Small and mid-sized fabrication shops weld frames, brackets and cabinets in batches too varied for fixed machines and too dull to keep good welders. They need a six-axis arc welding robot arm that stands on the floor beside a table up to 900 mm high and comes complete with its stand, wire feed and wire spool. The controller and the power source stand in cabinets of their own.

The torch has to enter corners and box-shaped work without its cable catching on clamps. Wire must feed evenly in every pose. If power fails, the arm must stay where it is. Shop staff change the wire and worn parts themselves. It is a middle-priced product: buyers compare prices, but also expect years of two-shift work amid spatter and fume.

| Need | Target or limit |
|---|---|
| Volume | 300 a year |
| Payload | 6 kg, centred up to 150 mm ahead of the tool face and 50 mm aside |
| Reach, waist axis to wrist centre | at least 1.75 m |
| Travel | waist ±145°, wrist bend ±115° |
| Speed | three main axes 140 °/s, wrist axes 270 °/s |
| Installed motor power | 5.7 kW |
| Repeatability at the wire tip | ±0.1 mm |
| Welding | 350 A at 60% duty, 1.2 mm wire; torch cable 30 mm thick |
| Wire spool | 270 mm across, 103 mm wide, 52 mm bore, 15 kg of wire |
| Tool face | 62 mm spigot, eight M4 on a 56 mm circle, one 4 mm pin |
| Power off | every axis holds the payload |
| Footprint of the stand | at most 700 × 700 mm |
| Mass with stand and full spool | at most 400 kg |
| Protection of joints and drives | IP54 |

## Design

## What full stretch asks of the shoulder

The shoulder sets the scale. I place it 160 mm ahead of the waist axis, with a 790 mm upper arm. The wrist centre lies 1,000 mm ahead of the elbow and 200 mm above it, so the forearm's true length is √(1000² + 200²) = 1,020 mm. Reach is 160 + 790 + 1,020 = 1,970 mm. At the required 1.75 m the elbow is still well bent, so the work stays clear of the straight-arm pose, where control is poor.

With estimated masses of 35 kg for the upper arm, 45 for elbow and feeder, 13 for the forearm and 3 for the wrist, the stretched arm loads the shoulder with (35×0.37 + 45×0.85 + 13×1.44 + 3×1.87 + 6×2.07) × 9.81 ≈ 860 N m. That figure decides where everything else may sit.

## Where the weight and the cable go

| Choice | Taken | Alternative | Why it loses |
|---|---|---|---|
| Elbow drive | at the elbow | at the shoulder, through a parallel link | saves 13 kg × 0.79 m × 9.81 ≈ 100 N m, but adds pivots and limits folding back |
| Wire spool | on the waist | on the elbow | 15.7 kg × 0.79 × 9.81 ≈ 120 N m more: 980 against 920 N m available |
| Wire feeder | over the elbow | on the waist | the place on the elbow costs about 60 N m, but from there the wire is pushed only through forearm and torch |
| Torch cable | through forearm and wrist | outside, on a bracket | an outside loop catches on clamps |
| Twist motor | in the forearm | in the wrist | a motor over 100 mm long beside the cable would make the wrist bulky |
| Upper arm | one-sided | two plates | one casting does; the offset costs only 67 kg × 9.81 × 0.1 m ≈ 66 N m of twist |

## Six drives within 5.7 kW

The motors are 2,000, 2,000, 1,000, 400, 150 and 150 W. Each has a brake and a multi-turn encoder. Continuous output is motor torque × ratio × efficiency.

| Axis | Ratio | Motor speed at axis speed | Continuous | Static need |
|---|---|---|---|---|
| J1 waist | 110 | 2,940 rpm at 160 °/s | 840 N m | none; acceleration only |
| J2 shoulder | 121 | 3,230 rpm at 160 °/s | 920 N m | 860 N m |
| J3 elbow | 105 | 2,960 rpm at 169 °/s | 400 N m | about 220 N m |
| J4 roll | 100 | 5,000 rpm at 300 °/s | 80 N m | about 18 N m |
| J5 bend | 101 | 5,070 rpm at 300 °/s | 29 N m | about 18 N m |
| J6 twist | 19.5 | 1,625 rpm at 500 °/s | 8.4 N m | 3 N m |

J1 to J3 use cycloidal reducers, whose own main bearings carry the links. J2 may peak at 2,500 N m. J4 and J5 use strain wave reducers with crossed roller bearings. J4's motor runs at its top speed and has no speed in reserve.

At J1 the cables need the axis, so the motor stands 105 mm aside and drives a ring-shaped gear at 3:1.

## A wrist with a hole through it

The forearm ends in a fork and the torch cable runs between its beams. One beam carries the J5 reducer. The other carries a ball bearing whose outer ring floats, so the reducer alone locates the wrist.

J6's belt turns a shaft on the J5 axis, then a bevel pair, then a 12-tooth pinion and a 78-tooth hollow gear. The price is play. Shims set the bevel pair and an eccentric sleeve sets the pinion, for about 4 minutes of arc. At the wire tip, some 47 mm off the J6 axis, that is 47 × 0.00116 ≈ 0.055 mm. J5 also disturbs J6, which the controller must correct.

## Links: iron below, aluminium above

The upper arm is a ductile iron box, 146 × 81 mm near mid-length with 7 mm walls. With its rounded corners the section modulus is about 95,000 mm³, so even the full 2,500 N m gives 26 N/mm²; stiffness matters more than strength. Elbow, forearm and wrist are aluminium, because iron would make those castings about 2.7 times as heavy where each kilogram loads the shoulder most.

The stand puts the shoulder 945 mm above the floor, just over table height. A tilting moment of about 3,000 N m puts 3,000 / (2 × 0.39) ≈ 3.8 kN on each of two M16 anchors, and about 4.8 kN on one when the arm reaches out over a corner. An overrun into J1's stop is far worse: 75 kN at 0.19 m from the waist axis brakes the stretched arm, whose mass acts some 1.3 m out, with 75 × 0.19 / 1.3 ≈ 11 kN at shoulder height. That tilts the stand with 11 × 0.945 ≈ 10.4 kN m, or about 15 kN on one anchor, and the twist puts 75 × 0.19 / (4 × 0.33) ≈ 11 kN sideways on each, or 13 kN at worst with its share of the push. M12 studs of class 8.8, 110 mm deep, would be overloaded: 15/26 of their pull and 13/27 of their shear make 1.06. M16 studs, 125 mm deep in cracked C20/25 concrete, bear 7.7 × √20 × 125^1.5 / 1.5 ≈ 32 kN of pull and 50 kN of shear, and 15/32 + 13/50 ≈ 0.73. Their resin must be rated for at least 25 kN a stud, and the floor must be 200 mm thick and reach 300 mm past the studs.

The same 15 kN pulls on the floor plate 71 mm from the nearest gusset. Over a width of some 142 mm, a 12 mm plate would bend to about 310 N/mm², past the 235 of S235; the plate is 16 mm thick, which gives about 176.

| Pieces | Material | Process, and what it asks |
|---|---|---|
| Stand | S235 | sawn tube and laser-cut plate, welded; top lands and dowel holes milled first |
| Base | cast iron | sand cast; draft, one core |
| Waist, upper arm | ductile iron | sand cast; core openings at the joints |
| Elbow, forearm, wrist, belt covers | A356 | sand cast; milled seats |
| J1 gears, J6 ring gear and pinion shaft | 16MnCr5 | turned, hobbed, case-hardened |
| J6 input shaft, tool flange, stop core | 42CrMo4 | turned, ground |
| Cable tube, trunnion, pinion sleeve | C45 | turned, ground |
| Pulleys | 6061-T6 | turned, grooves milled |
| Brackets, feeder case and cover | mild steel, DC01 | laser-cut, bent |
| Spool guard | polycarbonate | cut from sheet; rims bent hot |
| Guide tube, J4 sleeve | POM | sawn; turned |

At 300 a year a pattern is soon paid for; a die is not.

## Cables that twist and don't rub

Nine cables rise through a 56 mm tube on the J1 axis. They are gripped only above it, so a loose loop in the base shares the twist: 165° over 0.85 m is 194° a metre, in cable rated for 360.

The feeder's wire line lies 8 mm above and 5 mm beside the J4 axis, so the torch cable enters almost straight. A guide tube of 36 mm bore leaves it 3 mm all round. The wrist's four 4 mm leads lie in the 5 mm gap outside that tube and coil round it in the forearm. A swivel at the torch frees the cable from J4's and J6's turns. The welding supply, a 70 mm² lead, follows the outside of the upper arm.

## When a limit is overrun

Hard stops stand 2° past the controller's limits on J1 to J3. At J1 I estimate 75 kN on a 30 mm pin, about 24 mm above its seat: 75,000 × 24 / (π × 30³/32) ≈ 680 N/mm², hence heat-treated alloy steel under a thick polyurethane sleeve. At this size such steel yields from about 750 N/mm², too close for an estimated load, so the pin and its socket still need a full calculation. The upper arm meets polyurethane buffers at J2, with an estimated 70 kN on its flank. That would bend a 7 mm wall to some 600 N/mm², more than ductile iron bears. Where J2's buffers land, the flanks are therefore 20 mm thick: 600 × (7/20)² ≈ 74 N/mm². The bending of the arm itself adds at most 70,000 × 130 / 95,000 ≈ 96 N/mm², and the sum of 170 stays under the yield point of about 250. J3's buffers bring half the force. The front one lands on 15 mm, the rear one beside the hub on 13 mm or more, for at most 300 × (7/13)² ≈ 87 N/mm². The added iron, about 1 kg, costs J2 only some 2 N m.

## Building and servicing it

1. Weld the stand.
2. Fit the J1 and J2 drives to the waist, join it to the base, add the cable tube from below and bolt the base to the stand.
3. Add the upper arm, then the elbow with its J3 drive and J4 motor.
4. Build the wrist on the bench, fit it into the fork, set its gears and join the forearm to the elbow.
5. Draw in the harness, then add feeder, spool and torch.

Side covers open the wrist belts. The J4 belt lies behind a rear cover, but the torch cable and the wrist's leads pass through its loop and must be drawn out first. The connector plate draws out 150 mm to reach the two backup cells, which can be changed one at a time. J1 to J3 and the wrist's gear rooms have grease inlets and outlets.

## Check against the brief

| Target | Verdict |
|---|---|
| 300 a year, middle price | processes suit the volume; not costed, so castings and drives have yet to be priced |
| Payload 6 kg | to be tested; by estimated masses J2 has only 7% left at full stretch, and the cables' weight or heavier castings could use that up, so the moment must be summed again from weighed parts |
| Reach 1.75 m | met, 1.97 m |
| Table up to 900 mm | met; with the torch straight down the wrist centre still reaches about 1.92 m |
| Travel | met, ±165° and ±130°; cable life to be tested |
| Speed | met by the motors' top speeds, 160 °/s or more and 300 °/s or more; lifting the full load at 140 °/s takes 860 × 2.44 / 0.8 ≈ 2.6 kW from J2's 2 kW motor, so its short-time torque and heating must be worked out, then tested |
| Motor power 5.7 kW | met, 5.7 kW |
| Repeatability ±0.1 mm | to be tested; J6 play and the lack of output encoders are risks, and the 0.16 mm of play between J1's gears gives 0.16 / 78.75 / 36.75 × 1,970 ≈ 0.11 mm at full reach, or about ±0.055 mm: if the test shows too much, that motor's seat must become adjustable |
| 350 A at 60% | torch and leads are rated for it; heating inside J4 to be tested |
| Spool and tool face | met: 51.5 mm hub for the 52 mm bore; 62 mm spigot, eight M4 on 56 mm, one 4 mm pin |
| Power off | met by brake ratings; J2, the tightest of J2 to J5, gives 12 × 121 = 1,450 against 860 N m, and J6 10 against 3 |
| Footprint | met, 580 × 580 mm |
| Mass 400 kg | met by estimate, 350 kg without cables; cables and thicker castings may add 10%, which would leave only 15 kg, so the castings must be weighed |
| IP54 | missed at the wire drive, as the feeder case has an open strip and isn't sealed: it must be closed and sealed all round; joints and their drives to be tested |
| Even wire feed in every pose | to be tested |
| Torch into corners, cable clear of clamps | open: the cable runs inside, but its bow hangs about 26 mm below the fork's beams and needs a guard there |
| Years of two shifts amid spatter and fume | open: the life of reducers, bearings and belts must be calculated for a typical welding cycle |
| Wire and worn parts changed in the shop | met for wire, wrist belts and backup cells; the J4 belt is slow, as the cables must come out, and stays open: it needs room for a spare belt round them, or buyers must be asked whether their staff can do it |
| Stop impacts (my own check) | the upper arm's flanks and the anchoring hold by estimate, J1's pin isn't yet shown to; all stops to be tested |

## Open points

The model that follows doesn't have these yet:

- Feeder closed against dust and splashes: holds up release as an IP54 machine. Still to be worked out are a lower edge of the cover that passes the bracket's upturned flange, and a rim with a seal that the cover's one thumb screw can press tight.
- Guard under the torch cable's bow: it must keep clamps off the cable, yet leave it room to move as J5 bends.
- Room for a spare J4 belt round the cables, unless buyers confirm that their staff can draw the cables out.

design.py (build123d, millimetres) builds the pieces and their assembly, and ends with product, the parts list, where each made piece names the folder of its shop programs. Part 1 of 5:

FILE: design.py
import functools
import math
from bisect import bisect
from dataclasses import dataclass
from itertools import accumulate
from types import SimpleNamespace as Sizes

from build123d import *


# ---------------------------------------------------------------- frames and patterns
EAST, WEST, LEFT, RIGHT, UP, DOWN = (1, 0, 0), (-1, 0, 0), (0, 1, 0), (0, -1, 0), (0, 0, 1), (0, 0, -1)
HERE, FLIP, CENTRE = Location(), Rot(180, 0, 0), [(0, 0)]
PITCH = {3: 0.5, 4: 0.7, 5: 0.8, 6: 1, 8: 1.25, 10: 1.5, 12: 1.75, 16: 2}
CLEAR = {3: 3.4, 4: 4.5, 5: 5.5, 6: 6.6, 8: 9, 10: 11, 12: 13.5, 16: 18}
CAP_HEAD = {3: 5.5, 4: 7, 5: 8.5, 6: 10, 8: 13, 10: 16, 12: 18, 16: 24}
HEX_KEY = {3: 2.5, 4: 3, 5: 4, 6: 5, 8: 6, 10: 8, 12: 10, 16: 14}
NUT_SIZE, WASHER = {4: (7, 3.2), 5: (8, 4.7), 16: (24, 14.8)}, {4: (4.3, 9, 0.8), 5: (5.3, 10, 1), 16: (17, 30, 3)}
DRAFT, STOCK, LEAD_IN, PLAY, TIGHT, DRILL_POINT = 1.5, 3, 0.5, 0.04, 0.02, 140


def on(point, out, turn=0):
    """A frame at the point, with its z along out."""
    return Location(Plane(point, x_dir=LEFT if out[0] else EAST, z_dir=out)) * Rot(0, 0, turn)


def leaning(x, y, z, angle):
    """A frame at the point, whose z lies in the side view at that angle from x."""
    return Pos(x, y, z) * Rot(0, 90 - angle, 0)


def lift(z):
    return Pos(0, 0, z)


def polar(radius, angle):
    return radius * math.cos(math.radians(angle)), radius * math.sin(math.radians(angle))


def circle(across, count, start=0):
    return [polar(across / 2, start + 360 * k / count) for k in range(count)]


def corners_of(width, height, x=0, y=0):
    return [(x + i * width / 2, y + j * height / 2) for i, j in ((-1, -1), (1, -1), (1, 1), (-1, 1))]


# ---------------------------------------------------------------- sketches
def outline(corners, inset=0.0):
    """A face with straight sides through (x, y) or (x, y, radius), anticlockwise, drawn in by inset."""
    points, turns = [Vector(*c[:2]) for c in corners], []
    for k, corner in enumerate(corners):
        a, b = (points[k] - points[k - 1]).normalized(), (points[(k + 1) % len(points)] - points[k]).normalized()
        turn = math.atan2(a.cross(b).Z, a.dot(b))
        inward = Vector(-(a + b).Y, (a + b).X).normalized()
        point = points[k] + inward * (inset / math.cos(turn / 2))
        radius = max(corner[2] - math.copysign(1, turn) * inset, 1) if len(corner) > 2 else 0
        run = radius * math.tan(abs(turn) / 2)
        turns.append((point - a * run, point + inward * math.copysign(radius / math.cos(turn / 2) - radius, turn), point + b * run))
    edges = []
    for k, (start, middle, end) in enumerate(turns):
        if (start - turns[k - 1][2]).length > 1e-6:
            edges.append(Edge.make_line(turns[k - 1][2], start))
        if (end - start).length > 1e-6:
            edges.append(Edge.make_three_point_arc(start, middle, end))
    return Face(Wire(edges))


def rounded(width, height, radius, x=0, y=0):
    return [(*p, radius) for p in corners_of(width, height, x, y)]


def disc(across, x=0, y=0):
    return Face(Wire.make_circle(across / 2, Plane((x, y, 0))))


def slot(travel, across, x=0, y=0):
    a, b, c, d = corners_of(travel, across, x, y)
    reach = (travel + across) / 2
    return Face(Wire([Edge.make_line(a, b), Edge.make_three_point_arc(b, (x + reach, y), c), Edge.make_line(c, d), Edge.make_three_point_arc(d, (x - reach, y), a)]))


def prism(face, start, end):
    return Solid.extrude(face.moved(lift(start)), (0, 0, end - start))


def half(corners):
    """The half section (radius, z) of a round body."""
    return Plane.XZ * outline(corners)


def lathed(corners, place=HERE):
    return Solid.revolve(half(corners), 360, Axis.Z).moved(place)


def rod(across, start, end, place=HERE):
    return Solid.make_cylinder(across / 2, end - start, Plane((0, 0, start))).moved(place)


def drafted(corners, height, edge=0, at=Plane.XY, draft=DRAFT, inset=0.0):
    """A body that narrows from its parting plane, with its far edge rounded."""
    narrower = inset + abs(height) * math.tan(math.radians(draft))
    solid = Solid.make_loft([outline(corners, inset).outer_wire(), outline(corners, narrower).outer_wire().moved(lift(height))], ruled=True)
    if edge:
        solid = solid.fillet(edge, solid.faces().sort_by(Axis.Z)[-1 if height > 0 else 0].edges())
    return solid.moved(Location(at))


def slab(corners, left, right, edge=0):
    """A side outline (x, z), drafted to both sides of the middle plane."""
    return drafted(corners, -left, edge, Plane.XZ).fuse(drafted(corners, right, edge, Plane.XZ))


def cross_section(x, y0, y1, z0, z1, power, mid):
    """A full, rounded outline across x, widest at the height mid, with draft above and below."""
    y, reach, edges = (y0 + y1) / 2, (y1 - y0) / 2, []
    for high in (z1 - mid, z0 - mid):
        lean = math.tan(math.radians(DRAFT)) * abs(high)
        turns = [k * math.pi / 400 for k in range(401)]
        rise = [abs(math.sin(t)) ** (2 / power) if 0 < k < 400 else 0 for k, t in enumerate(turns)]
        fine = [Vector(x, y + (reach - lean * r) * math.copysign(abs(math.cos(t)) ** (2 / power), math.cos(t)), mid + high * r) for t, r in zip(turns, rise)]
        run = [0, *accumulate((b - a).length for a, b in zip(fine, fine[1:]))]
        spots = [(bisect(run, s := run[-1] * k / 12) - 1, s) for k in range(1, 12)]
        points = [fine[0], *(fine[i] + (fine[i + 1] - fine[i]) * ((s - run[i]) / (run[i + 1] - run[i])) for i, s in spots), fine[-1]]
        ways = [Vector(0, -lean, way * high).normalized() * (run[-1] / 12) for way in (1, -1)]
        edges.append(Edge.make_spline(points, ways, parameters=list(range(13)), scale=False))
    return Wire(edges)


def even(rows, count=14):
    """Rows at even steps of x, on curves that pass through the given ones and never overshoot them."""
    rates = [[(v - u) / (b[0] - a[0]) for u, v in zip(a, b)] for a, b in zip(rows, rows[1:])]
    slopes = [rates[0], *([2 * p * q / (p + q) if p * q > 0 else 0 for p, q in zip(a, b)] for a, b in zip(rates, rates[1:])), rates[-1]]
    out = []
    for i in range(count):
        x = rows[0][0] + (rows[-1][0] - rows[0][0]) * i / (count - 1)
        k = min(bisect([r[0] for r in rows], x), len(rows) - 1) - 1
        h = rows[k + 1][0] - rows[k][0]
        t = (x - rows[k][0]) / h
        out.append([(1 + 2 * t) * (1 - t) ** 2 * a + t * (1 - t) ** 2 * h * p + t * t * (3 - 2 * t) * b + t * t * (t - 1) * h * q for a, b, p, q in zip(rows[k], rows[k + 1], slopes[k], slopes[k + 1])])
    return out


def body(rows, wall=0.0, mid=0, at=Plane.XY):
    """A smooth solid along x through rows (x, y0, y1, z0, z1, fullness); with wall, the room inside it."""
    rows = even(rows)
    near = [(rows[max(k - 1, 0)], rows[min(k + 1, len(rows) - 1)]) for k in range(len(rows))]
    inner = [[r[0], *(r[i] + wall * math.hypot(1, (b[i] - a[i]) / (b[0] - a[0])) * (1 if i % 2 else -1) for i in range(1, 5)), r[5]] for r, (a, b) in zip(rows, near)]
    return Solid.make_loft([at * cross_section(*r, mid) for r in inner])


def involute(module, teeth, shift, backlash, count=5):
    """One flank from root to tip, as (radius, angle from the tooth's middle)."""
    pitch, angle = module * teeth / 2, math.radians(20)
    base, root, tip = pitch * math.cos(angle), pitch + module * (shift - 1.25), pitch + module * (shift + 1)
    middle = (module * (math.pi / 2 + 2 * shift * math.tan(angle)) - backlash) / (2 * pitch) + math.tan(angle) - angle
    low = max(base, root)
    radii = [low + (tip - low) * (k / (count - 1)) ** 1.4 for k in range(count)]
    flank = [(r, math.degrees(middle - math.tan(a := math.acos(min(base / r, 1))) + a)) for r in radii]
    return ([(root, flank[0][1])] if root < base - 0.01 else []) + flank


def tooth_gaps(gear):
    """The ring of gaps round a spur gear; a tooth stands on x."""
    flank, edges, step = involute(gear.module, gear.teeth, gear.shift, gear.backlash), [], 360 / gear.teeth
    flank[-1] = (flank[-1][0] + 0.02, flank[-1][1])
    for k in range(gear.teeth):
        rising, falling = [polar(r, k * step - a) for r, a in flank], [polar(r, k * step + a) for r, a in flank[::-1]]
        edges += [Edge.make_spline(rising), Edge.make_line(rising[-1], falling[0]), Edge.make_spline(falling), Edge.make_line(falling[-1], polar(flank[0][0], (k + 1) * step - flank[0][1]))]
    return Face(Wire.make_circle(flank[-1][0] + 1), [Wire(edges)])


def tip_diameter(gear):
    return gear.module * (gear.teeth + 2 + 2 * gear.shift)


def meshed(driver, follower, turned, toward):
    """How far the follower is turned when it lies toward that angle from the driver."""
    return toward + 180 + 180 / follower.teeth + (toward - turned) * driver.teeth / follower.teeth


# ---------------------------------------------------------------- machined features; z of a face points out of the metal
@dataclass
class Holes:
    """Drilled, tapped, reamed, bored or flat-bottomed holes; over is the metal that may stand above the face, beyond is how far the drill goes past a thread."""
    face: Location
    spots: list
    d: float
    depth: float
    kind: str = "drill"
    through: bool = False
    over: float = 0.5
    fine: float = 0
    beyond: float = 0

    @property
    def pitch(self):
        return (self.fine or PITCH[self.d]) if self.kind == "tap" else 0

    @property
    def drill(self):
        return round(round((self.d - (0.2 if self.kind == "ream" else self.pitch)) * 20) / 20, 2)

    @property
    def drilled(self):
        return self.depth + (0 if self.through else 1 if self.kind == "ream" else self.beyond or 3 * self.pitch)

    @property
    def point(self):
        return 0 if self.kind in ("flat", "bore") else self.drill / 2 / math.tan(math.radians(DRILL_POINT / 2))

    def seats(self, height=0):
        return [self.face * Pos(x, y, height) for x, y in self.spots]

    def solids(self):
        if self.through or not self.point:
            return [rod(self.d, -self.depth - 0.5 * self.through, self.over, place) for place in self.seats()]
        step = [(self.drill / 2, -self.depth), (self.d / 2, -self.depth)] if self.drilled > self.depth else []
        shape = [(0, -self.drilled - self.point), (self.drill / 2, -self.drilled), *step, (self.d / 2, self.over), (0, self.over)]
        return [lathed(shape, place) for place in self.seats()]

    def threads(self):
        return [{"male": False, "d": self.d, "pitch": self.pitch, "from": list(a.position), "to": list(b.position)} for a, b in zip(self.seats(), self.seats(-self.depth))]


def tapped(face, spots, d, depth, **more):
    return Holes(face, spots, d, depth, "tap", **more)


def passing(face, spots, thread, depth, **more):
    return Holes(face, spots, CLEAR[thread], depth, through=True, **more)


def spot_faced(floor, spots, d, over):
    return Holes(floor, spots, d, 0, "flat", over=over)


@dataclass
class Recess:
    """A round seat; cored is the hole that is there before, and a fit has a lead-in of (length, angle to the axis)."""
    face: Location
    d: float
    depth: float
    cored: float = 0
    over: float = 0.5
    fit: bool = False
    lead: tuple = (LEAD_IN, 45)

    @property
    def mouth(self):
        return self.d / 2 + self.lead[0] * math.tan(math.radians(self.lead[1]))

    def solids(self):
        r = self.d / 2
        mouth = [(r, -self.lead[0]), (self.mouth, 0), (self.mouth, self.over)] if self.fit else [(r, self.over)]
        return [lathed([(0, -self.depth), (r, -self.depth), *mouth, (0, self.over)], self.face)]


@dataclass
class Flat:
    """A milled face that is open all round."""
    face: Location
    width: float
    height: float
    over: float = STOCK

    def solids(self):
        return [Solid.extrude(outline(corners_of(self.width, self.height)), (0, 0, self.over + 0.5)).moved(self.face)]


@dataclass
class Slots:
    """A keyseat or notch along x."""
    face: Location
    d: float
    travel: float
    depth: float

    def solids(self):
        return [prism(slot(self.travel, self.d), -self.depth, 0.5).moved(self.face)]


def machine(*groups):
    """Cuts features out of the piece that is being built."""
    for group in groups:
        machine(*group) if isinstance(group, list) else add(group.solids(), mode=Mode.SUBTRACT)


@dataclass
class Round:
    """A turned shape along z: outside and inside are steps of (diameter, up to z); nose is a cone at the end, (diameter, length)."""
    start: float
    outside: list
    inside: list = None
    chamfer: float = LEAD_IN
    nose: tuple = None

    @property
    def end(self):
        return self.outside[-1][1]

    def line(self, inside=False):
        steps, way = (self.inside, -1) if inside else (self.outside, 1)
        points, z = [], self.start
        for k, (d, end) in enumerate(steps):
            rises = [way * (d - steps[j][0]) / 2 if 0 <= j < len(steps) else 9 for j in (k - 1, k + 1)]
            first, last = (min(self.chamfer, rise / 2, (end - z) / 3) if rise > 0.3 else 0 for rise in rises)
            points += [(d / 2 - way * first, z), (d / 2, z + first)] if first else [(d / 2, z)]
            points += [(d / 2, end - last), (d / 2 - way * last, end)] if last else [(d / 2, end)]
            z = end
        if self.nose and not inside:
            points[-2:] = [(steps[-1][0] / 2, z - self.nose[1]), (self.nose[0] / 2, z)]
        return points

    def half(self):
        return half(self.line() + (self.line(True)[::-1] if self.inside else [(0, self.end), (0, self.start)]))


@dataclass
class Bend:
    """A fold across the blank, at the distance 'at' along 'way'; what lies beyond it turns up by the angle."""
    way: tuple
    at: float
    angle: float
    radius: float
    thickness: float

    @property
    def k(self):
        return 0.38 if self.radius <= self.thickness else 0.43 if self.radius <= 3 * self.thickness else 0.5

    @property
    def allowance(self):
        return math.radians(abs(self.angle)) * (self.radius + self.k * self.thickness)

    @property
    def end(self):
        return self.at + self.allowance

    def flat(self, height):
        """Where a place at that height on a square flange lies in the blank."""
        return self.end + height - self.radius - self.thickness


def flange(way, outside, thickness, radius):
    return Bend(way, outside - radius - thickness, 90, radius, thickness)


def folded(blank, bends):
    """The blank with its folds, the outermost first."""
    solid = Solid.extrude(blank, (0, 0, bends[0].thickness))
    for bend in bends:
        way = Vector(bend.way)
        near, far = Plane(way * bend.at, z_dir=way), Plane(way * bend.end, z_dir=way)
        stays, turns = solid.split(near, Keep.BOTTOM), solid.split(far, Keep.TOP)
        height = bend.thickness + bend.radius if bend.angle > 0 else -bend.radius
        axis = Axis(way * bend.at + Vector(0, 0, height), way.cross(Vector(UP)) * math.copysign(1, bend.angle))
        turns = turns.translate(way * -bend.allowance)
        knee = Solid.revolve(turns.faces().filter_by(lambda f: abs(f.center().dot(way) - bend.at) < 1e-4)[0], abs(bend.angle), axis)
        solid = stays.fuse(knee, turns.rotate(axis, abs(bend.angle)))
    return solid


def pierced(face, *holes):
    """A blank with round holes, (diameter, spots), and other cut-outs."""
    cuts = [h for hole in holes for h in ([hole] if isinstance(hole, Face) else [disc(hole[0], *spot) for spot in hole[1]])]
    return Face(face.outer_wire(), [cut.outer_wire() for cut in cuts])


# ================================================================ sizes
BASE_FACE, J2_AHEAD, J2_HIGH, UPPER_ARM, J4_HIGH, FOREARM, WRIST = 520, 160, 425, 790, 200, 1000, 112
HEADING, LEAN, DIP, ROLL, BEND, TWIST = 143, 45.5, 25.8, 24, 52, 0
HOME_HEADING = 270  # J1's zero faces the front of the pedestal

# Pedestal
FLOOR = Sizes(side=580, thick=16, corner=25, near=195, far=268, hole=18, drain=9)
COLUMN = Sizes(side=250, wall=8, corner=20)
GUSSET = Sizes(thick=12, high=344, foot=110, top=36, toe=16)
TOP = Sizes(side=330, plate=25, thick=24, land=65, corner=12)
ANCHORS = corners_of(2 * FLOOR.near, 2 * FLOOR.far)
SPARE_ANCHORS = [(y, x) for x, y in ANCHORS]
FLOOR_DRAINS = corners_of(200, 200)  # they drain the column, and hold the plate on the machine
COLUMN_HIGH = BASE_FACE - TOP.thick - FLOOR.thick
COLUMN_CORNER = (COLUMN.side / 2 - COLUMN.corner) * math.sqrt(2) + COLUMN.corner

# Servo motors with brake and absolute encoder: z = 0 is the flange, the shaft points along z.
SERVO_2000 = Sizes(watts=2000, torque=9.55, rpm=3500, brake=12, frame=130, plate=14, long=205, rear=36, cap=(70, 40), pilot=(110, 6), pcd=145, screw=8, shaft=(22, 55), key=(8, 3), tip=6, rotor=(68, 105), grams=(6400, 2300, 1100, 300))
SERVO_1000 = Sizes(**{**vars(SERVO_2000), "watts": 1000, "torque": 4.77, "rpm": 3000, "brake": 8, "long": 140, "cap": (70, 30), "rotor": (68, 52), "grams": (3900, 1400, 900, 300)})
SERVO_400 = Sizes(watts=400, torque=1.27, rpm=5000, brake=1.5, frame=60, plate=8, long=118, rear=34, cap=(60, 30), pilot=(50, 3), pcd=70, screw=5, shaft=(14, 30), key=None, tip=5, rotor=(30, 58), grams=(950, 330, 300, 120))
SERVO_150 = Sizes(watts=150, torque=0.48, rpm=6000, brake=0.5, frame=40, plate=5, long=92, rear=26, cap=(40, 20), pilot=(30, 2.5), pcd=46, screw=4, shaft=(8, 25), key=None, tip=3, rotor=(20, 48), grams=(380, 130, 130, 60))
# The power plugs are MIL-DTL-5015 shell 24, with a 1 1/2-18 UNEF thread.
POWER_PLUG, ENCODER_PLUG = Sizes(thread=38.1, pitch=25.4 / 18, socket=18, flange=44, d=38, elbow=72, outlet=42), Sizes(thread=12, pitch=1, socket=10, d=15, long=34)
BRAKE_SCREWS, CAP_FOOT = corners_of(66, 106), Sizes(d=88, thick=5, screws=circle(79, 4, 45))  # the screws on the back of a 130 motor
SHAFT_FLAT, LEAD_BOSS, MOTOR_SEAL, CORD, GROOVE = 0.5, 8, 116, 3, (4, 2.3)
THIN_CORD, THIN_GROOVE, CLAMP_GAP = 2, (2.6, 1.55), 0.3
RING_LEAD_IN = (2.5, 30)  # its mouth is wider than the O-ring of a reducer
SERVOS = {servo.watts: servo for servo in (SERVO_2000, SERVO_1000, SERVO_400, SERVO_150)}
for servo in SERVOS.values():
    servo.power = on((0, servo.frame / 2, servo.rear - servo.long + 0.18 * servo.frame), LEFT)
    servo.signal = on((0, servo.cap[0] / 2, -servo.long - servo.cap[1] / 2), LEFT)
    servo.tip_tap = tapped(lift(servo.shaft[1]), CENTRE, servo.tip, 2.5 * servo.tip + 1)
    servo.holes = passing(HERE, circle(servo.pcd, 4, 45), servo.screw, servo.plate)
SERVO_400.holes = tapped(HERE, SERVO_400.holes.spots, SERVO_400.screw, SERVO_400.plate, through=True)

# Cycloidal reducers: z = 0 is the case's seat, z points to the output; the output's O-ring lies inside its screws
RV_100C = Sizes(ratio=36.75, pilot=(210, 28), flange=(250, 22), neck=36, case=(10, 12, 233), output=(198, 45), screws=(12, 8, 140), bore=73, seal=100, play=0.08, grams=(5000, 13300, 1100))
RV_100N = Sizes(ratio=121, pilot=(160, 30), flange=(189, 20), neck=33, case=(8, 16, 175), output=(144, 42), screws=(12, 12, 110), bore=37, seal=70, play=PLAY, grams=(3400, 7900, 500))
RV_42N = Sizes(ratio=105, pilot=(135, 28), flange=(159, 18), neck=33, case=(6, 16, 147), output=(118, 42), screws=(10, 9, 86), bore=37, seal=58, play=PLAY, grams=(2300, 3800, 500))
INPUT_GEAR, INPUT_HUB = Sizes(d=36, start=-45, end=24), Sizes(d=104, bore=66, top=32, screws=circle(92, 6))
INPUT_HUB_TAPS = tapped(on((0, 0, -INPUT_HUB.top), DOWN), INPUT_HUB.screws, 5, 10)
for rv in (RV_100C, RV_100N, RV_42N):
    rv.holes = passing(lift(rv.flange[1]), circle(rv.case[2], rv.case[1]), rv.case[0], rv.flange[1])
    rv.taps = tapped(lift(rv.output[1]), circle(rv.screws[2], rv.screws[1]), rv.screws[0], 22)
# Strain wave reducers with their crossed roller bearings: z = 0 is the face that carries the next link
WAVE_40 = Sizes(ratio=50, ring=(170, 22), pilot=(115, 8), fixed=(140, 46), outer=circle(158, 12), inner=circle(122, 12, 15), screws=(6, 6), recess=(80, 3), hub=(70, 62), hub_screws=(4, circle(63, 6)), bore=56, cam=92, grams=(1900, 2300, 800))
WAVE_17 = Sizes(ratio=80, ring=(80, 15), pilot=(50, 6), fixed=(62, 26), outer=circle(73, 8, 22.5), inner=circle(52, 8), screws=(3, 4), recess=(40, 3), hub=(22, 21), hub_screws=(3, circle(15, 3)), bore=10, cam=38, grams=(260, 280, 70))
for wave in (WAVE_40, WAVE_17):
    wave.holes = passing(lift(wave.ring[1]), wave.outer, wave.screws[0], wave.ring[1])
    wave.taps = tapped(lift(wave.fixed[1]), wave.inner, wave.screws[1], 2 * wave.screws[1])
    wave.hub_taps = tapped(lift(wave.hub[1]), wave.hub_screws[1], wave.hub_screws[0], 8)

# Gears and 5M belts
J1_GEAR, J1_PINION = Sizes(module=1.5, teeth=105, shift=0, backlash=0.08), Sizes(module=1.5, teeth=35, shift=0, backlash=0.08)
# Both meshes of J6 are set at assembly, to 0.03 and 0.04 of backlash: 4 minutes of arc at the flange, 0.06 at the wire's tip.
J6_GEAR, J6_PINION = Sizes(module=1, teeth=78, shift=-0.4, backlash=0.015), Sizes(module=1, teeth=12, shift=0.4, backlash=0.015)
MITRE = Sizes(module=1.25, teeth=20, backlash=0.02, face=6, hub=17, back=19, nose=20, bore=8, pin=(3, 16), pin_at=16.4)
MITRE_PIN = Holes(on((MITRE.hub / 2, 0, MITRE.pin_at), EAST), CENTRE, MITRE.pin[0], MITRE.hub, through=True)
BELT = Sizes(pitch=5, wide=9, back=1.7, line=0.57, face=11, deep=2.2, root=1.65, flank=6, tip=0.45)  # the groove of an HTD 5M pulley, ISO 13050
J4_TEETH, J5_TEETH, J6_TEETH = (30, 60), (15, 19), (15, 45)  # motor pulley, driven pulley


def pulley_diameter(teeth):
    return round(teeth * BELT.pitch / math.pi - 2 * BELT.line, 2)


def groove_side(teeth, inset=0.0):
    """One side of a groove on x, drawn in by inset: its bottom, both ends of its flank, its end on the rim, and the centres of its two rounds."""
    rim, up = pulley_diameter(teeth) / 2 + 0.02, Vector(polar(1, BELT.flank))
    out, root = up.rotate(Axis.Z, 90), Vector(pulley_diameter(teeth) / 2 - BELT.deep + BELT.root, 0)
    foot = root + out * (BELT.root + BELT.tip)
    tip = foot + up * (math.sqrt((rim - BELT.tip) ** 2 - foot.dot(out) ** 2) - foot.dot(up))
    small, large = BELT.root - inset, BELT.tip + inset
    return root - Vector(small, 0), root + out * small, tip - out * large, tip + tip.normalized() * large, root, tip


# The hard stops of J1 to J3 stand 2 degrees past the controller's limits
# J1's is a pin in a deep socket under a thick polyurethane sleeve: an overrun at full speed and reach, 450 J, puts 75 kN on it, 680 N/mm2.
# The upper arm's flanks meet polyurethane buffers that stand on cast lugs and are only pressed: 385 J and 70 kN at J2, 90 J and 35 kN at J3.
J1_STOP = Sizes(at=189, seat=128, socket=(30, 45), core=32, d=54, high=42, block=(72, 80, 12, 0, 176), lug=(32, 132, 174, 205))  # block: width, length, corner, x, y; lug: width, foot, root, reach
J2_STOP = Sizes(d=50, tip=44, high=30, stud=10, y=-88, reach=116, seats=[(56, 304, 83), (179, 257.5, 54)])  # seats: x, z, angle
J3_STOP = Sizes(d=40, tip=34, high=20, stud=8, y=-84, reach=106, seats=[(76, 85, 193), (120.5, 58.5, 256)])
for stop in (J2_STOP, J3_STOP):
    stop.taps = [tapped(leaning(x, stop.y, z, angle), CENTRE, stop.stud, 1.5 * stop.stud + 1) for x, z, angle in stop.seats]
    stop.faces = [Flat(tap.face * Pos(0, -1, 0), stop.d + 50, stop.d + 8, 4) for tap in stop.taps]
STOP_CORE = Round(-J1_STOP.socket[1] + 0.5, [(J1_STOP.socket[0] + 2 * TIGHT, 0), (J1_STOP.core, J1_STOP.high)], None, 1)
# Each axis is set to its zero by a pin or key that is laid across the joint
J1_ZERO_PIN, ZERO_KEY, J5_ZERO_PIN = 148, 4, (60, -19)

# Base; its own z = 0 is the mounting face.
BASE = Sizes(side=330, foot=26, corner=20, drum=161, high=160, trough=149, deck=100, under=75, room=150, box=224, box_high=125, box_end=270, wall=10)
BASE_BOLTS, BASE_DOWELS, BOLT_SEAT = corners_of(280, 280), [(148, -108), (-148, 108)], 24
J1_SEAT, J1_OUTPUT_TURN = 140, 22.5
J1_OUTPUT = J1_SEAT - RV_100C.output[1]
J1_TUBE = Round(0, [(90, 6), (62 - PLAY, 140)], [(56, 140)], nose=(58.4, 5))  # the cone leads into the seal's lip
TUBE_SCREWS, PLATE_SCREWS = circle(78, 4, 45), [(x, z) for x in (-103, 103) for z in (-42, 0, 42)]
BASE_UNDER, BASE_REAR, J1_STOP_SEAT = on((0, 0, BASE.under), DOWN), on((0, BASE.box_end, 62), LEFT, 180), Pos(0, J1_STOP.at, J1_STOP.seat)
J1_OUTPUT_HOLES = passing(BASE_UNDER, circle(RV_100C.screws[2], RV_100C.screws[1], J1_OUTPUT_TURN), 12, J1_OUTPUT - BASE.under + 5)
TUBE_TAPS, PLATE_TAPS = tapped(BASE_UNDER, TUBE_SCREWS, 5, 8), tapped(BASE_REAR, PLATE_SCREWS, 5, 10)
J1_TUBE_HOLES, EARTH_TAP = passing(on((0, 0, 0), DOWN), TUBE_SCREWS, 5, J1_TUBE.outside[0][1]), tapped(BASE_UNDER, [(0, -70)], 5, 10)
BASE_BELOW = [Flat(on((0, 54, 0), DOWN), 336, 444, 6), Recess(BASE_UNDER, 164, 0, 54, STOCK + 0.5), Recess(BASE_UNDER, 62 + 2 * THIN_GROOVE[0], THIN_GROOVE[1], 54),
              Recess(BASE_UNDER * lift(-THIN_GROOVE[1]), 62, 24, 54, fit=True), J1_OUTPUT_HOLES, TUBE_TAPS, EARTH_TAP,
              passing(on((0, 0, 0), DOWN), BASE_BOLTS, 16, BASE.foot), Holes(on((0, 0, 0), DOWN), [(x, -y) for x, y in BASE_DOWELS], 12, BASE.foot, "ream", True)]
BASE_ABOVE = [Recess(lift(BASE.deck), RV_100C.output[0], BASE.deck - J1_OUTPUT, 60, fit=True), Recess(lift(J1_OUTPUT), 88, 7, 60), spot_faced(lift(BOLT_SEAT), BASE_BOLTS, 33, 3),
              Recess(J1_STOP_SEAT, J1_STOP.d + 2, 0, over=STOCK), Recess(J1_STOP_SEAT, *J1_STOP.socket, fit=True)]
BASE_BEHIND = [Flat(BASE_REAR, 236, 132, 6), PLATE_TAPS]
BASE_FRONT = [tapped(on((0, -BASE.side / 2, 12), RIGHT), [(-103, 0), (103, 0)], 12, 18), Holes(on((0, 2.7 - BASE.drum, J1_ZERO_PIN), RIGHT), CENTRE, 6, 5, "ream")]  # the threads are for the shipping brackets
# J1's old grease leaves under the reducer, and the trough round the reducer drains outward
J1_OUTLET = tapped(on((BASE.drum - 4.5, 0, 85), EAST), CENTRE, 14, 12, fine=1.5, beyond=107)
BASE_SIDE = [spot_faced(J1_OUTLET.face, CENTRE, 22, 4), J1_OUTLET, Holes(on((BASE.drum - 2, 0, BASE.deck + 3), EAST), CENTRE, 8, 22)]
# Holes that hold the pieces on the mill: the base's are then plugged, the top plate's drain into the column
BASE_HOLDS, TOP_DRAINS = tapped(lift(BASE.deck), circle(244, 8, 22.5), 8, 10, beyond=20), passing(lift(TOP.plate), corners_of(150, 150), 6, TOP.plate)
TOP_LANDS = [Flat(Rot(0, 0, turn) * Pos(0, (TOP.side - TOP.land) / 2, TOP.thick), TOP.side, TOP.land, TOP.plate - TOP.thick) for turn in range(0, 360, 90)]
TOP_HOLES = [tapped(lift(TOP.thick), BASE_BOLTS, 16, TOP.thick, through=True), Holes(lift(TOP.thick), BASE_DOWELS, 12, 15, "ream")]
# Connector plate, seen from behind
PLATE = Sizes(wide=218, high=120, thick=4, weld=(-50, -34), gas=(-84, -40), control=(-78, -14), earth=(-30, -11))
# Heavy-duty bulkhead housings, 16B for power and 10B for signals, with a locking lever at each end
POWER_SOCKET, SIGNAL_SOCKET = Sizes(at=(38, -32), long=113, ears=(103, 32), cut=(85, 35)), Sizes(at=(46, 32), long=93, ears=(83, 32), cut=(65, 35))
SOCKET = Sizes(wide=43, flange=3.5, high=28, back=24, levers=57)
BOARD = Sizes(wide=90, high=56, thick=1.6, at=(-49, 24), holes=corners_of(82, 48), standoff=10, socket=(0, 20), cells=(-14, 4))
BOARD_POSTS = [(BOARD.at[0] + x, BOARD.at[1] + y) for x, y in BOARD.holes]
PLUG_SCREWS = [p for socket in (POWER_SOCKET, SIGNAL_SOCKET) for p in corners_of(*socket.ears, *socket.at)]
PLATE_HOLES = [tapped(lift(PLATE.thick), PLUG_SCREWS, 4, PLATE.thick, through=True), Holes(lift(PLATE.thick), BOARD_POSTS, 4.2, PLATE.thick, through=True)]

# Waist: x ahead, y to the left, z from the base's mounting face.
WAIST = Sizes(rim=160, skirt=163, shoulder=186, crown=214, boss=134, room=194, pad=226, side=165, barrel=116, collar=(88, 224), bore=66)
HOUSING = Sizes(face=45, seat=-12, wall=24)  # y of the shoulder's and the elbow's faces
PILLAR = [(180, 38, 148, -60, 78, 4), (215, 40, 158, -47, 70, 4), (260, 43, 194, -43, 54, 4.5), (310, 45, 232, -43, 45, 5), (360, 50, 250, -41, 41, 5), (410, 62, 258, -39, 39, 5)]
PILLAR_WAY, ZERO_PIN = (112, 258), 130
J1_MOTOR_ANGLE = 160
J1_MOTOR_AT = polar(J1_GEAR.module * (J1_GEAR.teeth + J1_PINION.teeth) / 2, J1_MOTOR_ANGLE)
J1_REDUCER, J1_MOTOR = on((0, 0, J1_SEAT), DOWN), on((*J1_MOTOR_AT, WAIST.pad), DOWN, 180)
J2_AXIS = Pos(J2_AHEAD, 0, J2_HIGH)
SIDE_REDUCER, SIDE_MOTOR = on((0, HOUSING.seat, 0), RIGHT), on((0, HOUSING.face, 0), RIGHT, 180)
NEAR_FACE, FAR_FACE = on((0, HOUSING.face, 0), LEFT), on((0, -HOUSING.face, 0), RIGHT)
MOTOR_SCREWS = circle(SERVO_2000.pcd, 4, 45)
J1_CASE_TAPS = tapped(J1_REDUCER, circle(RV_100C.case[2], RV_100C.case[1]), 10, 17)
J1_MOTOR_TAPS, J2_MOTOR_TAPS = tapped(J1_MOTOR * FLIP, MOTOR_SCREWS, 8, 14), tapped(J2_AXIS * NEAR_FACE, MOTOR_SCREWS, 8, 14)
J2_CASE_TAPS = tapped(J2_AXIS * SIDE_REDUCER, circle(RV_100N.case[2], RV_100N.case[1]), 8, 17)
J2_LUGS = [[(42, 195, 4), (66, 195, 4), (67, 268, 12), (81, 280, 6), (84.5, 305, 4), (28.5, 312, 4), (25.5, 287, 6), (42, 272, 12)],  # (x, z, radius)
           [(118, 195, 4), (148, 195, 4), (169, 224, 12), (190, 225, 6), (204.5, 244.5, 4), (159, 277.5, 4), (144.5, 258, 6), (149, 238, 12)]]
J1_ZERO_HOLE = Holes(on((J1_STOP.lug[3], 0, J1_ZERO_PIN), EAST), CENTRE, 6, J1_STOP.lug[3] - WAIST.rim - 4, "ream", True)
J2_ZERO_HOLE = Holes(J2_AXIS * on((0, -42, ZERO_PIN), RIGHT), CENTRE, 6, 45, through=True)
BRACKET_TAPS = tapped(on((0, WAIST.side, 197), LEFT), [(-30, 0), (0, 0), (30, 0)], 10, 16)
# J1, J2, J3 and the wrist's two gear rooms each have a plug to fill them, and one beyond the gears to let the old grease out
J1_GREASE = tapped(lift(WAIST.crown - 3), [(-30, -66)], 10, WAIST.crown - 3 - WAIST.room, through=True)
J2_DRAIN, J3_DRAIN = tapped(J2_AXIS * NEAR_FACE, [(75, 0)], 10, 22), tapped(on((-89, 21, 0), WEST), CENTRE, 10, 24)
# The centre gear runs between the reducer's bearing and one in the waist, whose outer ring floats; the tube's seal lies above it
CENTRE_BEARING = Sizes(bore=75, split=82, outer=95, wide=10, at=188, boss=112)
J1_BEARING_SEAT, J1_SEAL = on((0, 0, CENTRE_BEARING.at), DOWN), on((0, 0, CENTRE_BEARING.at + CENTRE_BEARING.wide + 1.5), DOWN)
CLIP_POST, POST_TAP = Sizes(d=16, high=57), tapped(on((-27, -105, 204), UP, 90), CENTRE, 8, 13)  # carries the welding leads' clip
WAIST_EARTH = tapped(on((-8, -132, 201), UP), CENTRE, 5, 8)
WAIST_BELOW = [Flat(J1_REDUCER, 272, 272, 6), Recess(J1_REDUCER, RV_100C.pilot[0], 30, 202, fit=True, lead=RING_LEAD_IN), J1_CASE_TAPS, Recess(J1_BEARING_SEAT, CENTRE_BEARING.boss + 8, 0, 60, STOCK),
               Recess(J1_BEARING_SEAT, CENTRE_BEARING.outer, CENTRE_BEARING.wide + 0.5, 60, fit=True), Recess(J1_SEAL * lift(1), 88, 1, 60), Recess(J1_SEAL, 80, 8, 60, fit=True), Recess(J1_SEAL, WAIST.bore, 30, 60)]
WAIST_ABOVE = [Flat(J1_MOTOR * FLIP, 142, 142), Recess(J1_MOTOR * FLIP, SERVO_2000.pilot[0], 7, fit=True), Recess(J1_MOTOR * FLIP * lift(-7), 62, 50), J1_MOTOR_TAPS,
               *(feature for tap in (J1_GREASE, POST_TAP, WAIST_EARTH) for feature in (spot_faced(tap.face, tap.spots, 18, 7), tap))]
WAIST_LEFT = [Flat(J2_AXIS * NEAR_FACE, 226, 226), Recess(J2_AXIS * NEAR_FACE, SERVO_2000.pilot[0], 22, 102, fit=True), J2_MOTOR_TAPS, J2_DRAIN, Flat(BRACKET_TAPS.face, 100, 40), BRACKET_TAPS]
WAIST_RIGHT = [Recess(J2_AXIS * FAR_FACE, 2 * WAIST.barrel + 8, 0, 152, STOCK + 0.5), Recess(J2_AXIS * FAR_FACE, 192, HOUSING.face + HOUSING.seat, 152),
               Recess(J2_AXIS * SIDE_REDUCER, RV_100N.pilot[0], 32, 152, fit=True, lead=RING_LEAD_IN), J2_CASE_TAPS, J2_STOP.faces, J2_ZERO_HOLE]
J1_GEAR_SHAPE = Round(169, [(tip_diameter(J1_GEAR), 187), (81, CENTRE_BEARING.at), (CENTRE_BEARING.bore + TIGHT / 2, 198)], [(INPUT_HUB.d, 172), (INPUT_HUB.bore, 198)])
J1_GEAR_HOLES = [spot_faced(lift(180), INPUT_HUB.screws, 10, 7.5), passing(lift(180), INPUT_HUB.screws, 5, 8)]
J1_PINION_SHAPE = Round(20, [(42, 38), (tip_diameter(J1_PINION), 55)], [(SERVO_2000.shaft[0], 55)])  # z along the motor's shaft
MOTOR_KEYWAY = (SERVO_2000.key[0], SERVO_2000.shaft[0] / 2 + SERVO_2000.key[1] + 0.3)
J1_PINION_SCREW = tapped(on((21, 0, 29), EAST), CENTRE, 6, 8, through=True)

# Upper arm: x from J2 to J3, y ahead, z toward the motors. Rows are (x, back, front, outer, inner, fullness).
ARM = Sizes(mid=-98, face=-47, pad=-76, wall=7, cover=3, way=44, clamps=(260, 560), clamp_y=-28, clamp_seat=-147)
ARM_ROWS = [(30, -101, 99, -144, -54, 4.5), (80, -104, 81, -144, -56, 4.5), (131, -105, 69, -144, -58, 4.5), (196, -108, 57, -143, -60, 4.5), (264, -109, 49, -143, -61, 4.5), (332, -108, 44, -142, -61, 4.5),
            (420, -103, 43, -141, -60, 4.5), (520, -99, 46, -139, -58, 4.5), (630, -92, 49, -135, -55, 4.5), (705, -88, 56, -132, -53, 4.5), (770, -77, 72, -130, -53, 4.5)]
# The flanks are 20 thick where J2's buffers land and 15 where J3's front one does; J3's rear one lands beside the hub
STOP_PADS = [[(60, -120), (165, -120), (125, -84, 8), (60, -84)], [(60, 64), (165, 42, 8), (210, 85), (60, 100)], [(605, 70), (640, 34, 8), (720, 41), (720, 80)]]  # (x, y, radius)
J2_HUB = Sizes(x=0, r=112, outer=-150, mouth=168, screws=circle(188, 6, 30), cover=204, reducer=RV_100N)
J3_HUB = Sizes(x=UPPER_ARM, r=84, outer=-137, mouth=118, screws=circle(136, 6, 30), cover=150, reducer=RV_42N)
OUTPUT_FACE, J3_ZERO_PIN, SCREW_SEAT = HOUSING.seat - RV_100N.output[1], 104, 20
for hub in (J2_HUB, J3_HUB):
    hub.inner, hub.top, hub.pad = on((hub.x, 0, ARM.face), UP), on((hub.x, 0, hub.outer), DOWN), on((hub.x, 0, ARM.pad), DOWN)
    hub.holes = passing(Pos(hub.x, 0, OUTPUT_FACE), circle(hub.reducer.screws[2], hub.reducer.screws[1]), hub.reducer.screws[0], OUTPUT_FACE - ARM.pad + STOCK)
    hub.seats = spot_faced(hub.pad, hub.holes.spots, SCREW_SEAT, 3)
    hub.taps, hub.grease = tapped(hub.top, hub.screws, 5, 9), tapped(hub.pad, CENTRE, 10, OUTPUT_FACE - ARM.pad, through=True)
CLAMP_TAPS = tapped(on((0, ARM.clamp_y, ARM.clamp_seat), DOWN), [(x, 0) for x in ARM.clamps], 8, 12)
CLAMP_SEATS = spot_faced(CLAMP_TAPS.face, CLAMP_TAPS.spots, 33, 3)
ARM_INNER = [f for h in (J2_HUB, J3_HUB) for f in (Flat(h.inner, 2 * h.r, 2 * h.r), Recess(h.inner, h.reducer.output[0], ARM.face - OUTPUT_FACE, fit=True), h.holes)]
ARM_GATE = Flat(on((1 - J2_HUB.r, 0, ARM.mid + 13), WEST), 34, 58)  # where the runner was
ARM_INNER += [Holes(lift(ARM.face - 2), [(ZERO_PIN, 0), (UPPER_ARM - J3_ZERO_PIN, 0)], 6, 7), ARM_GATE]
ARM_OUTER = [f for h in (J2_HUB, J3_HUB) for f in (Flat(h.top, 2 * h.r, 2 * h.r), h.seats, spot_faced(h.pad, CENTRE, SCREW_SEAT, 3), h.grease, h.taps)]
ARM_EARTH = tapped(J2_HUB.pad, [(-28, 0)], 5, 10)
ARM_OUTER += [CLAMP_SEATS, CLAMP_TAPS, spot_faced(ARM_EARTH.face, ARM_EARTH.spots, SCREW_SEAT, 3), ARM_EARTH]

# Elbow housing: x along the forearm from J3, y to the left, z up. Rows are (x, low, high, left, right, fullness).
ELBOW = Sizes(barrel=92, deck=102, tube=95, front=322, wall=(264, 278), case=(172, 210), case_wall=8, way=(202, 110), way_d=44, boss=74, gland=(98, 0), cover=3)
DECK = [(-60, 10, 8), (140, 10, 8), (140, ELBOW.deck + STOCK, 10), (-82, ELBOW.deck + STOCK, 10)]
NECK = [(25, -76, 92, -40, 40, 5), (70, -58, 92, -42, 41, 5), (116, -32, 94, -46, 42, 5), (145, -9, 100, -53, 43, 5), (175, 12, 117, -62, 43, 4.5), (210, 36, 150, -68, 43, 4), (250, 54, 165, -68, 43, 4), (290, 67, 168, -62, 43, 4), (325, 93, 168, -50, 41, 4)]
BELT_CASE = [(-82, 86, 80), (172, 166, 18), (172, 250, 18), (-82, 302, 80)]  # (y, z)
J4_FACE, J4_MOTOR_AT = ELBOW.front + 2, (130.2, 205)
J4_REDUCER, J4_MOTOR = on((J4_FACE, 0, J4_HIGH), WEST), on((ELBOW.case[1], *J4_MOTOR_AT), WEST)
J4_FRONT, J4_WALL, J4_REAR = on((ELBOW.front, 0, J4_HIGH), EAST), on((ELBOW.wall[0], 0, J4_HIGH), WEST), on((ELBOW.case[0], 0, J4_HIGH), WEST)
BELT_COVER_SCREWS = [(round(p.X, 1), round(J4_HIGH - p.Y, 1)) for p in outline(BELT_CASE, ELBOW.case_wall / 2).outer_wire().positions([(k + 0.3) / 8 for k in range(8)])]
J3_MOTOR_TAPS, J3_CASE_TAPS = tapped(NEAR_FACE, MOTOR_SCREWS, 8, 14), tapped(SIDE_REDUCER, circle(RV_42N.case[2], RV_42N.case[1]), 6, 14)
J3_LUG = [(76, 65, 4), (142, 48.5, 4), (142, ELBOW.deck + 5, 6), (66.5, ELBOW.deck + 5, 4)]  # (x, z, radius)
DECK_SCREWS = corners_of(170, 40, 25)
DECK_TAPS, BELT_COVER_TAPS = tapped(lift(ELBOW.deck), DECK_SCREWS, 8, 14), tapped(J4_REAR, BELT_COVER_SCREWS, 3, 8)
J4_WALL_HOLES = passing(J4_WALL, WAVE_40.inner, 6, ELBOW.wall[1] - ELBOW.wall[0])
J4_MOTOR_HOLES, THICK_WASHER = Holes(J4_MOTOR * lift(ELBOW.case_wall), SERVO_400.holes.spots, 8, ELBOW.case_wall + 2, through=True), (5.3, 15, 2)  # wide enough to tension the belt
J4_GLAND_SEAT, JUNCTION_SEAT = on((ELBOW.way[0], ELBOW.boss, ELBOW.way[1]), LEFT), on((ELBOW.way[0], -HOUSING.face - 26, ELBOW.way[1]), RIGHT)
JUNCTION_TAPS, GLAND_SEAT = tapped(JUNCTION_SEAT, circle(56, 4, 45), 4, 8), on((ELBOW.gland[0], HOUSING.face, ELBOW.gland[1]), LEFT)
J3_ZERO_HOLE = Holes(on((0, -42, -J3_ZERO_PIN), RIGHT), CENTRE, 6, 45, through=True)
ELBOW_LEFT = [Recess(NEAR_FACE, 2 * ELBOW.barrel, 0, 102, STOCK + 0.5), spot_faced(GLAND_SEAT, CENTRE, 44, 4), Recess(NEAR_FACE, SERVO_1000.pilot[0], 22, 102, fit=True), J3_MOTOR_TAPS,
              tapped(GLAND_SEAT, CENTRE, 32, 16, through=True, fine=1.5), Recess(J4_GLAND_SEAT, 54, 0, over=12), tapped(J4_GLAND_SEAT, CENTRE, 32, 26, through=True, fine=1.5)]
ELBOW_RIGHT = [Recess(FAR_FACE, 2 * ELBOW.barrel + 2, 0, 127, STOCK + 0.5), Recess(FAR_FACE, 162, HOUSING.face + HOUSING.seat, 127), Recess(SIDE_REDUCER, RV_42N.pilot[0], 30, 127, fit=True, lead=RING_LEAD_IN), J3_CASE_TAPS, J3_ZERO_HOLE]
ELBOW_JUNCTION = [J3_STOP.faces, Recess(JUNCTION_SEAT, 70, 0, 38, 5), Recess(JUNCTION_SEAT, ELBOW.way_d, 40, 38), JUNCTION_TAPS]
ELBOW_AHEAD = [Flat(J4_FRONT * Pos(0, -8, 0), 196, 212, 6), Recess(J4_FRONT * lift(ELBOW.wall[1] + 4 - ELBOW.front), WAVE_40.fixed[0], 4, 100, fit=True), Slots(J4_FRONT * Pos(-ELBOW.tube - 2, 0, 0), ZERO_KEY, 8, 6)]
ELBOW_BEHIND = [Flat(J4_REAR * Pos(45, 0, 0), 260, 172, 6), Recess(J4_WALL, 138, 0, 100, STOCK + 0.5), J4_WALL_HOLES, BELT_COVER_TAPS, Recess(J4_MOTOR_HOLES.face, 54, ELBOW.case_wall + STOCK + 0.5, over=2.5),
                spot_faced(J4_MOTOR_HOLES.face, J4_MOTOR_HOLES.spots, 18, 2.5), J4_MOTOR_HOLES]
ELBOW_DRAIN = [spot_faced(J3_DRAIN.face, CENTRE, 18, 4), J3_DRAIN]
ELBOW_ABOVE = [Flat(DECK_TAPS.face * Pos(27.5, -30, 0), 229, 156, 5), DECK_TAPS]
J4_MOTOR_SEAT = Flat(J4_MOTOR * FLIP * Pos(8, 0, 0), 78, 140, 4)
# The J4 pulley is piloted on the wave generator's hub and screwed to its face; z is the elbow's x
J4_HUB_FACE = J4_FACE - WAVE_40.hub[1]
J4_PULLEY = Round(181, [(pulley_diameter(J4_TEETH[1]), 181 + BELT.face), (80, J4_HUB_FACE + 4)], [(72, J4_HUB_FACE - 6), (WAVE_40.bore, J4_HUB_FACE), (WAVE_40.hub[0], J4_HUB_FACE + 4)])
J4_PULLEY_HOLES = passing(on((0, 0, J4_HUB_FACE - 6), DOWN), WAVE_40.hub_taps.spots, 4, 6)
J4_MOTOR_PULLEY = Round(9, [(32, 17.5), (52, 19), (pulley_diameter(J4_TEETH[0]), 19 + BELT.face)], [(SERVO_400.shaft[0], 30)])  # z along the motor's shaft
J4_MOTOR_PULLEY_SCREW = tapped(on((16, 0, 13.2), EAST), CENTRE, 4, 9.5, through=True)
J4_SLEEVE, SLEEVE_SCREWS, LEAD_WAY = Round(0, [(74, 4), (54, 168)], [(50, 168)]), circle(64, 4, 45), (0, 62)
BELT_COVER_HOLES = [tapped(lift(ELBOW.cover), SLEEVE_SCREWS, 3, ELBOW.cover, through=True)]
SLEEVE_HOLES = passing(on((0, 0, 0), DOWN), SLEEVE_SCREWS, 3, 4)
# A guide tube keeps the torch cable apart from the wrist's leads, which lie between it and the sleeve; its far end runs in a felt ring
GUIDE = Sizes(d=40, wall=2, start=155, long=415, collar=8, leads=(22.5, (310, 230, 255, 285)), way=43, felt=(52, 8))
COLLAR_TAPS = [tapped(on((way[0] * J4_SLEEVE.outside[0][0] / 2, 0, GUIDE.collar / 2), way), CENTRE, 4, 17, through=True) for way in (EAST, WEST)]
COLLAR_HOLES = passing(on((0, 0, 0), DOWN), SLEEVE_SCREWS, 3, GUIDE.collar)
PULLEY_WASHER = 1.5

# Forearm: x along J4 from the wrist centre, y along J5. The side outline is (x, z, radius).
FORK = Sizes(side=82, beam=50, cheek=66, gap=64, wall=6, rim=7, step=(-185, -135), slot=-428, bulkhead=-450, lead_way=(24, 46), hump=(-282, 22), plate=68, motors=55, seat=70, boss=75, cored=60, root=J4_FACE - FOREARM, cover=20, cover_wall=4, slope=6)
FORK_SIDE = [(-444, -44, 24), (-345, -49, 100), (-235, -21, 100), (-170, -23, 100), (-105, -36, 200), (-45, -53, 80), (54, -59, 50), (54, 51, 50), (-100, 67, 300), (-280, 87, 150), (-335, 102, 60), (-444, 106, 24)]
FORE_TUBE = [(-645, -77, 77, -77, 77, 2), (-615, -74, 74, -74, 74, 2.4), (-570, -69, 71, -70, 70, 3), (-510, -62, 70, -68, 68, 3.5), (-470, -52, 68, -68, 68, 3.8), (-436, -40, 66, -72, 72, 4)]  # (x, low, high, left, right, fullness)
COVER_SCREWS = [(-433, 50), (-431, -18), (-362, -37), (-232, -11), (-105, -24), (10, -44), (-15, 46), (-190, 66), (-385, 92)]
J5_MOTOR_X, J6_MOTOR_X = -371, -319.4
J5_MOTOR, J6_MOTOR = on((J5_MOTOR_X, FORK.plate, FORK.motors), LEFT, 180), on((J6_MOTOR_X, -FORK.plate, FORK.motors), RIGHT)
MOTOR_PLATE = Sizes(wide=78, high=44, thick=4, apart=61, between=26, travel=3, motor=circle(SERVO_150.pcd, 2, 45))
MOTOR_PLATE.screws = corners_of(MOTOR_PLATE.apart, MOTOR_PLATE.between)
MOTOR_PLATE_HOLES = [tapped(lift(MOTOR_PLATE.thick), MOTOR_PLATE.motor, 4, MOTOR_PLATE.thick, through=True)]
J5_PLATE_TAPS, J6_PLATE_TAPS = tapped(J5_MOTOR, MOTOR_PLATE.screws, 4, 8), tapped(J6_MOTOR, MOTOR_PLATE.screws, 4, 8)
J5_PADS = spot_faced(J5_MOTOR, circle(MOTOR_PLATE.apart, 2), 40, 3)  # a web joins each pair of the J5 motor's bosses and carries their riser
LEFT_COVER_TAPS = tapped(on((0, FORK.side, 0), LEFT), [(x, -z) for x, z in COVER_SCREWS], 4, 9)
RIGHT_COVER_TAPS = tapped(on((0, -FORK.side, 0), RIGHT), COVER_SCREWS, 4, 9)
FORE_ROOT, J5_SEAT, J6_BOSS = on((FORK.root, 0, 0), WEST), on((0, FORK.seat, 0), LEFT), on((0, -FORK.boss, 0), RIGHT)
ROOT_TAPS, J5_FIXED_HOLES = tapped(FORE_ROOT, WAVE_40.outer, 6, 15), passing(J5_SEAT, WAVE_17.inner, 4, 8)
THIN_BEARING, PINION_BEARING, INPUT_BEARING = Sizes(bore=50, split=55.5, outer=65, wide=7), Sizes(bore=10, split=13.8, outer=22, wide=6), Sizes(bore=10, split=15.5, outer=26, wide=12)
FORE_LEFT = [Flat(LEFT_COVER_TAPS.face * Pos(-195, -23, 0), 504, 170), LEFT_COVER_TAPS, J5_PADS, J5_PLATE_TAPS, Recess(J5_SEAT, 66, 0, 0, 3), J5_FIXED_HOLES]

# Both bores of J5 are cut from the right, in one set-up. The reducer alone locates the wrist: the ball bearing's outer ring floats in a through bore
FORE_RIGHT = [Flat(RIGHT_COVER_TAPS.face * Pos(-187, 23, 0), 520, 170), RIGHT_COVER_TAPS, spot_faced(J6_MOTOR, MOTOR_PLATE.screws, 14, 3), J6_PLATE_TAPS, Recess(J6_BOSS, THIN_BEARING.outer, 14, FORK.cored, fit=True),
              Holes(on((0, FORK.gap, 0), RIGHT), CENTRE, WAVE_17.recess[0], FORK.seat - FORK.gap + 1, "bore", over=2.5), Holes(RIGHT_COVER_TAPS.face, [J5_ZERO_PIN], ZERO_KEY, FORK.side - FORK.cheek, through=True)]
FORE_BEHIND = [Flat(FORE_ROOT, 194, 194, 6), Recess(FORE_ROOT, WAVE_40.pilot[0], 9, 107, fit=True), ROOT_TAPS, Slots(FORE_ROOT * Pos(-ELBOW.tube - 2, 0, 0), ZERO_KEY, 8, 6)]
FORE_CHEEKS = [Flat(on((0, FORK.gap, 0), RIGHT), 72, 72, 2), Flat(on((0, -FORK.gap, 0), LEFT), 72, 72, 2)]
COVER_SEAT = 7
COVER_INSIDE = [Flat(on((-195, 23, 0), DOWN), 504, 170, 6), passing(on((0, 0, 0), DOWN), [(x, -z) for x, z in COVER_SCREWS], 4, COVER_SEAT)]
COVER_OUTSIDE = [spot_faced(lift(COVER_SEAT), COVER_SCREWS, 8, FORK.cover - COVER_SEAT)]
# The wrist's drive train, with z outward along J5 from the wrist centre
WRIST_MOTOR_PULLEY = Round(5, [(20, 12.5), (28, 14), (pulley_diameter(J5_TEETH[0]), 14 + BELT.face)], [(SERVO_150.shaft[0], 25)], 0.3)  # z along the motor's shaft
WRIST_MOTOR_PULLEY_SCREW = tapped(on((10, 0, 8.7), EAST), CENTRE, 3, 6.5, through=True)
BELT_LINE = FORK.plate + WRIST_MOTOR_PULLEY.end - BELT.face
J5_PILOT = Round(FORK.gap - 2.5, [(WAVE_17.recess[0] - PLAY, FORK.seat), (63, FORK.seat + 4)], [(24, FORK.seat + 4)])
J5_PILOT_HOLES = passing(lift(J5_PILOT.end), WAVE_17.inner, 4, 4)
J5_PULLEY = Round(57, [(10 - PLAY, 59), (22, BELT_LINE - PULLEY_WASHER), (34, BELT_LINE), (pulley_diameter(J5_TEETH[1]), BELT_LINE + BELT.face)], None, 0.3)
J5_PULLEY_SEAT, J5_PULLEY_TAP = J5_PULLEY.end - 4.5, tapped(lift(J5_PULLEY.end), CENTRE, 3, 8)
J5_PULLEY_HOLES = [spot_faced(lift(J5_PULLEY_SEAT), WAVE_17.hub_taps.spots, 6, 5), passing(lift(J5_PULLEY_SEAT), WAVE_17.hub_taps.spots, 3, J5_PULLEY_SEAT - J5_PULLEY.outside[0][1]), J5_PULLEY_TAP]
# A DIN 988 shim behind each mitre gear or its sleeve sets that gear's mounting distance.
SHIM = Sizes(thick=0.5, gear=(10, 16), sleeve=(22, 30))
INPUT_BEARING_AT = 65 + SHIM.thick
INPUT_BEARING_END = INPUT_BEARING_AT + INPUT_BEARING.wide
TRUNNION = Round(60, [(32 - PLAY, 63), (THIN_BEARING.bore + TIGHT / 2, FORK.boss), (55, 79)], [(INPUT_BEARING.outer - TIGHT / 2, INPUT_BEARING_END), (22.5, 79)], 0.3)
TRUNNION_SCREWS = [polar(20.5, a) for a in (60, 120, 240, 300)]
TRUNNION_HOLES = [spot_faced(lift(FORK.boss), TRUNNION_SCREWS, 7.5, 4.5), passing(lift(FORK.boss), TRUNNION_SCREWS, 4, 12)]
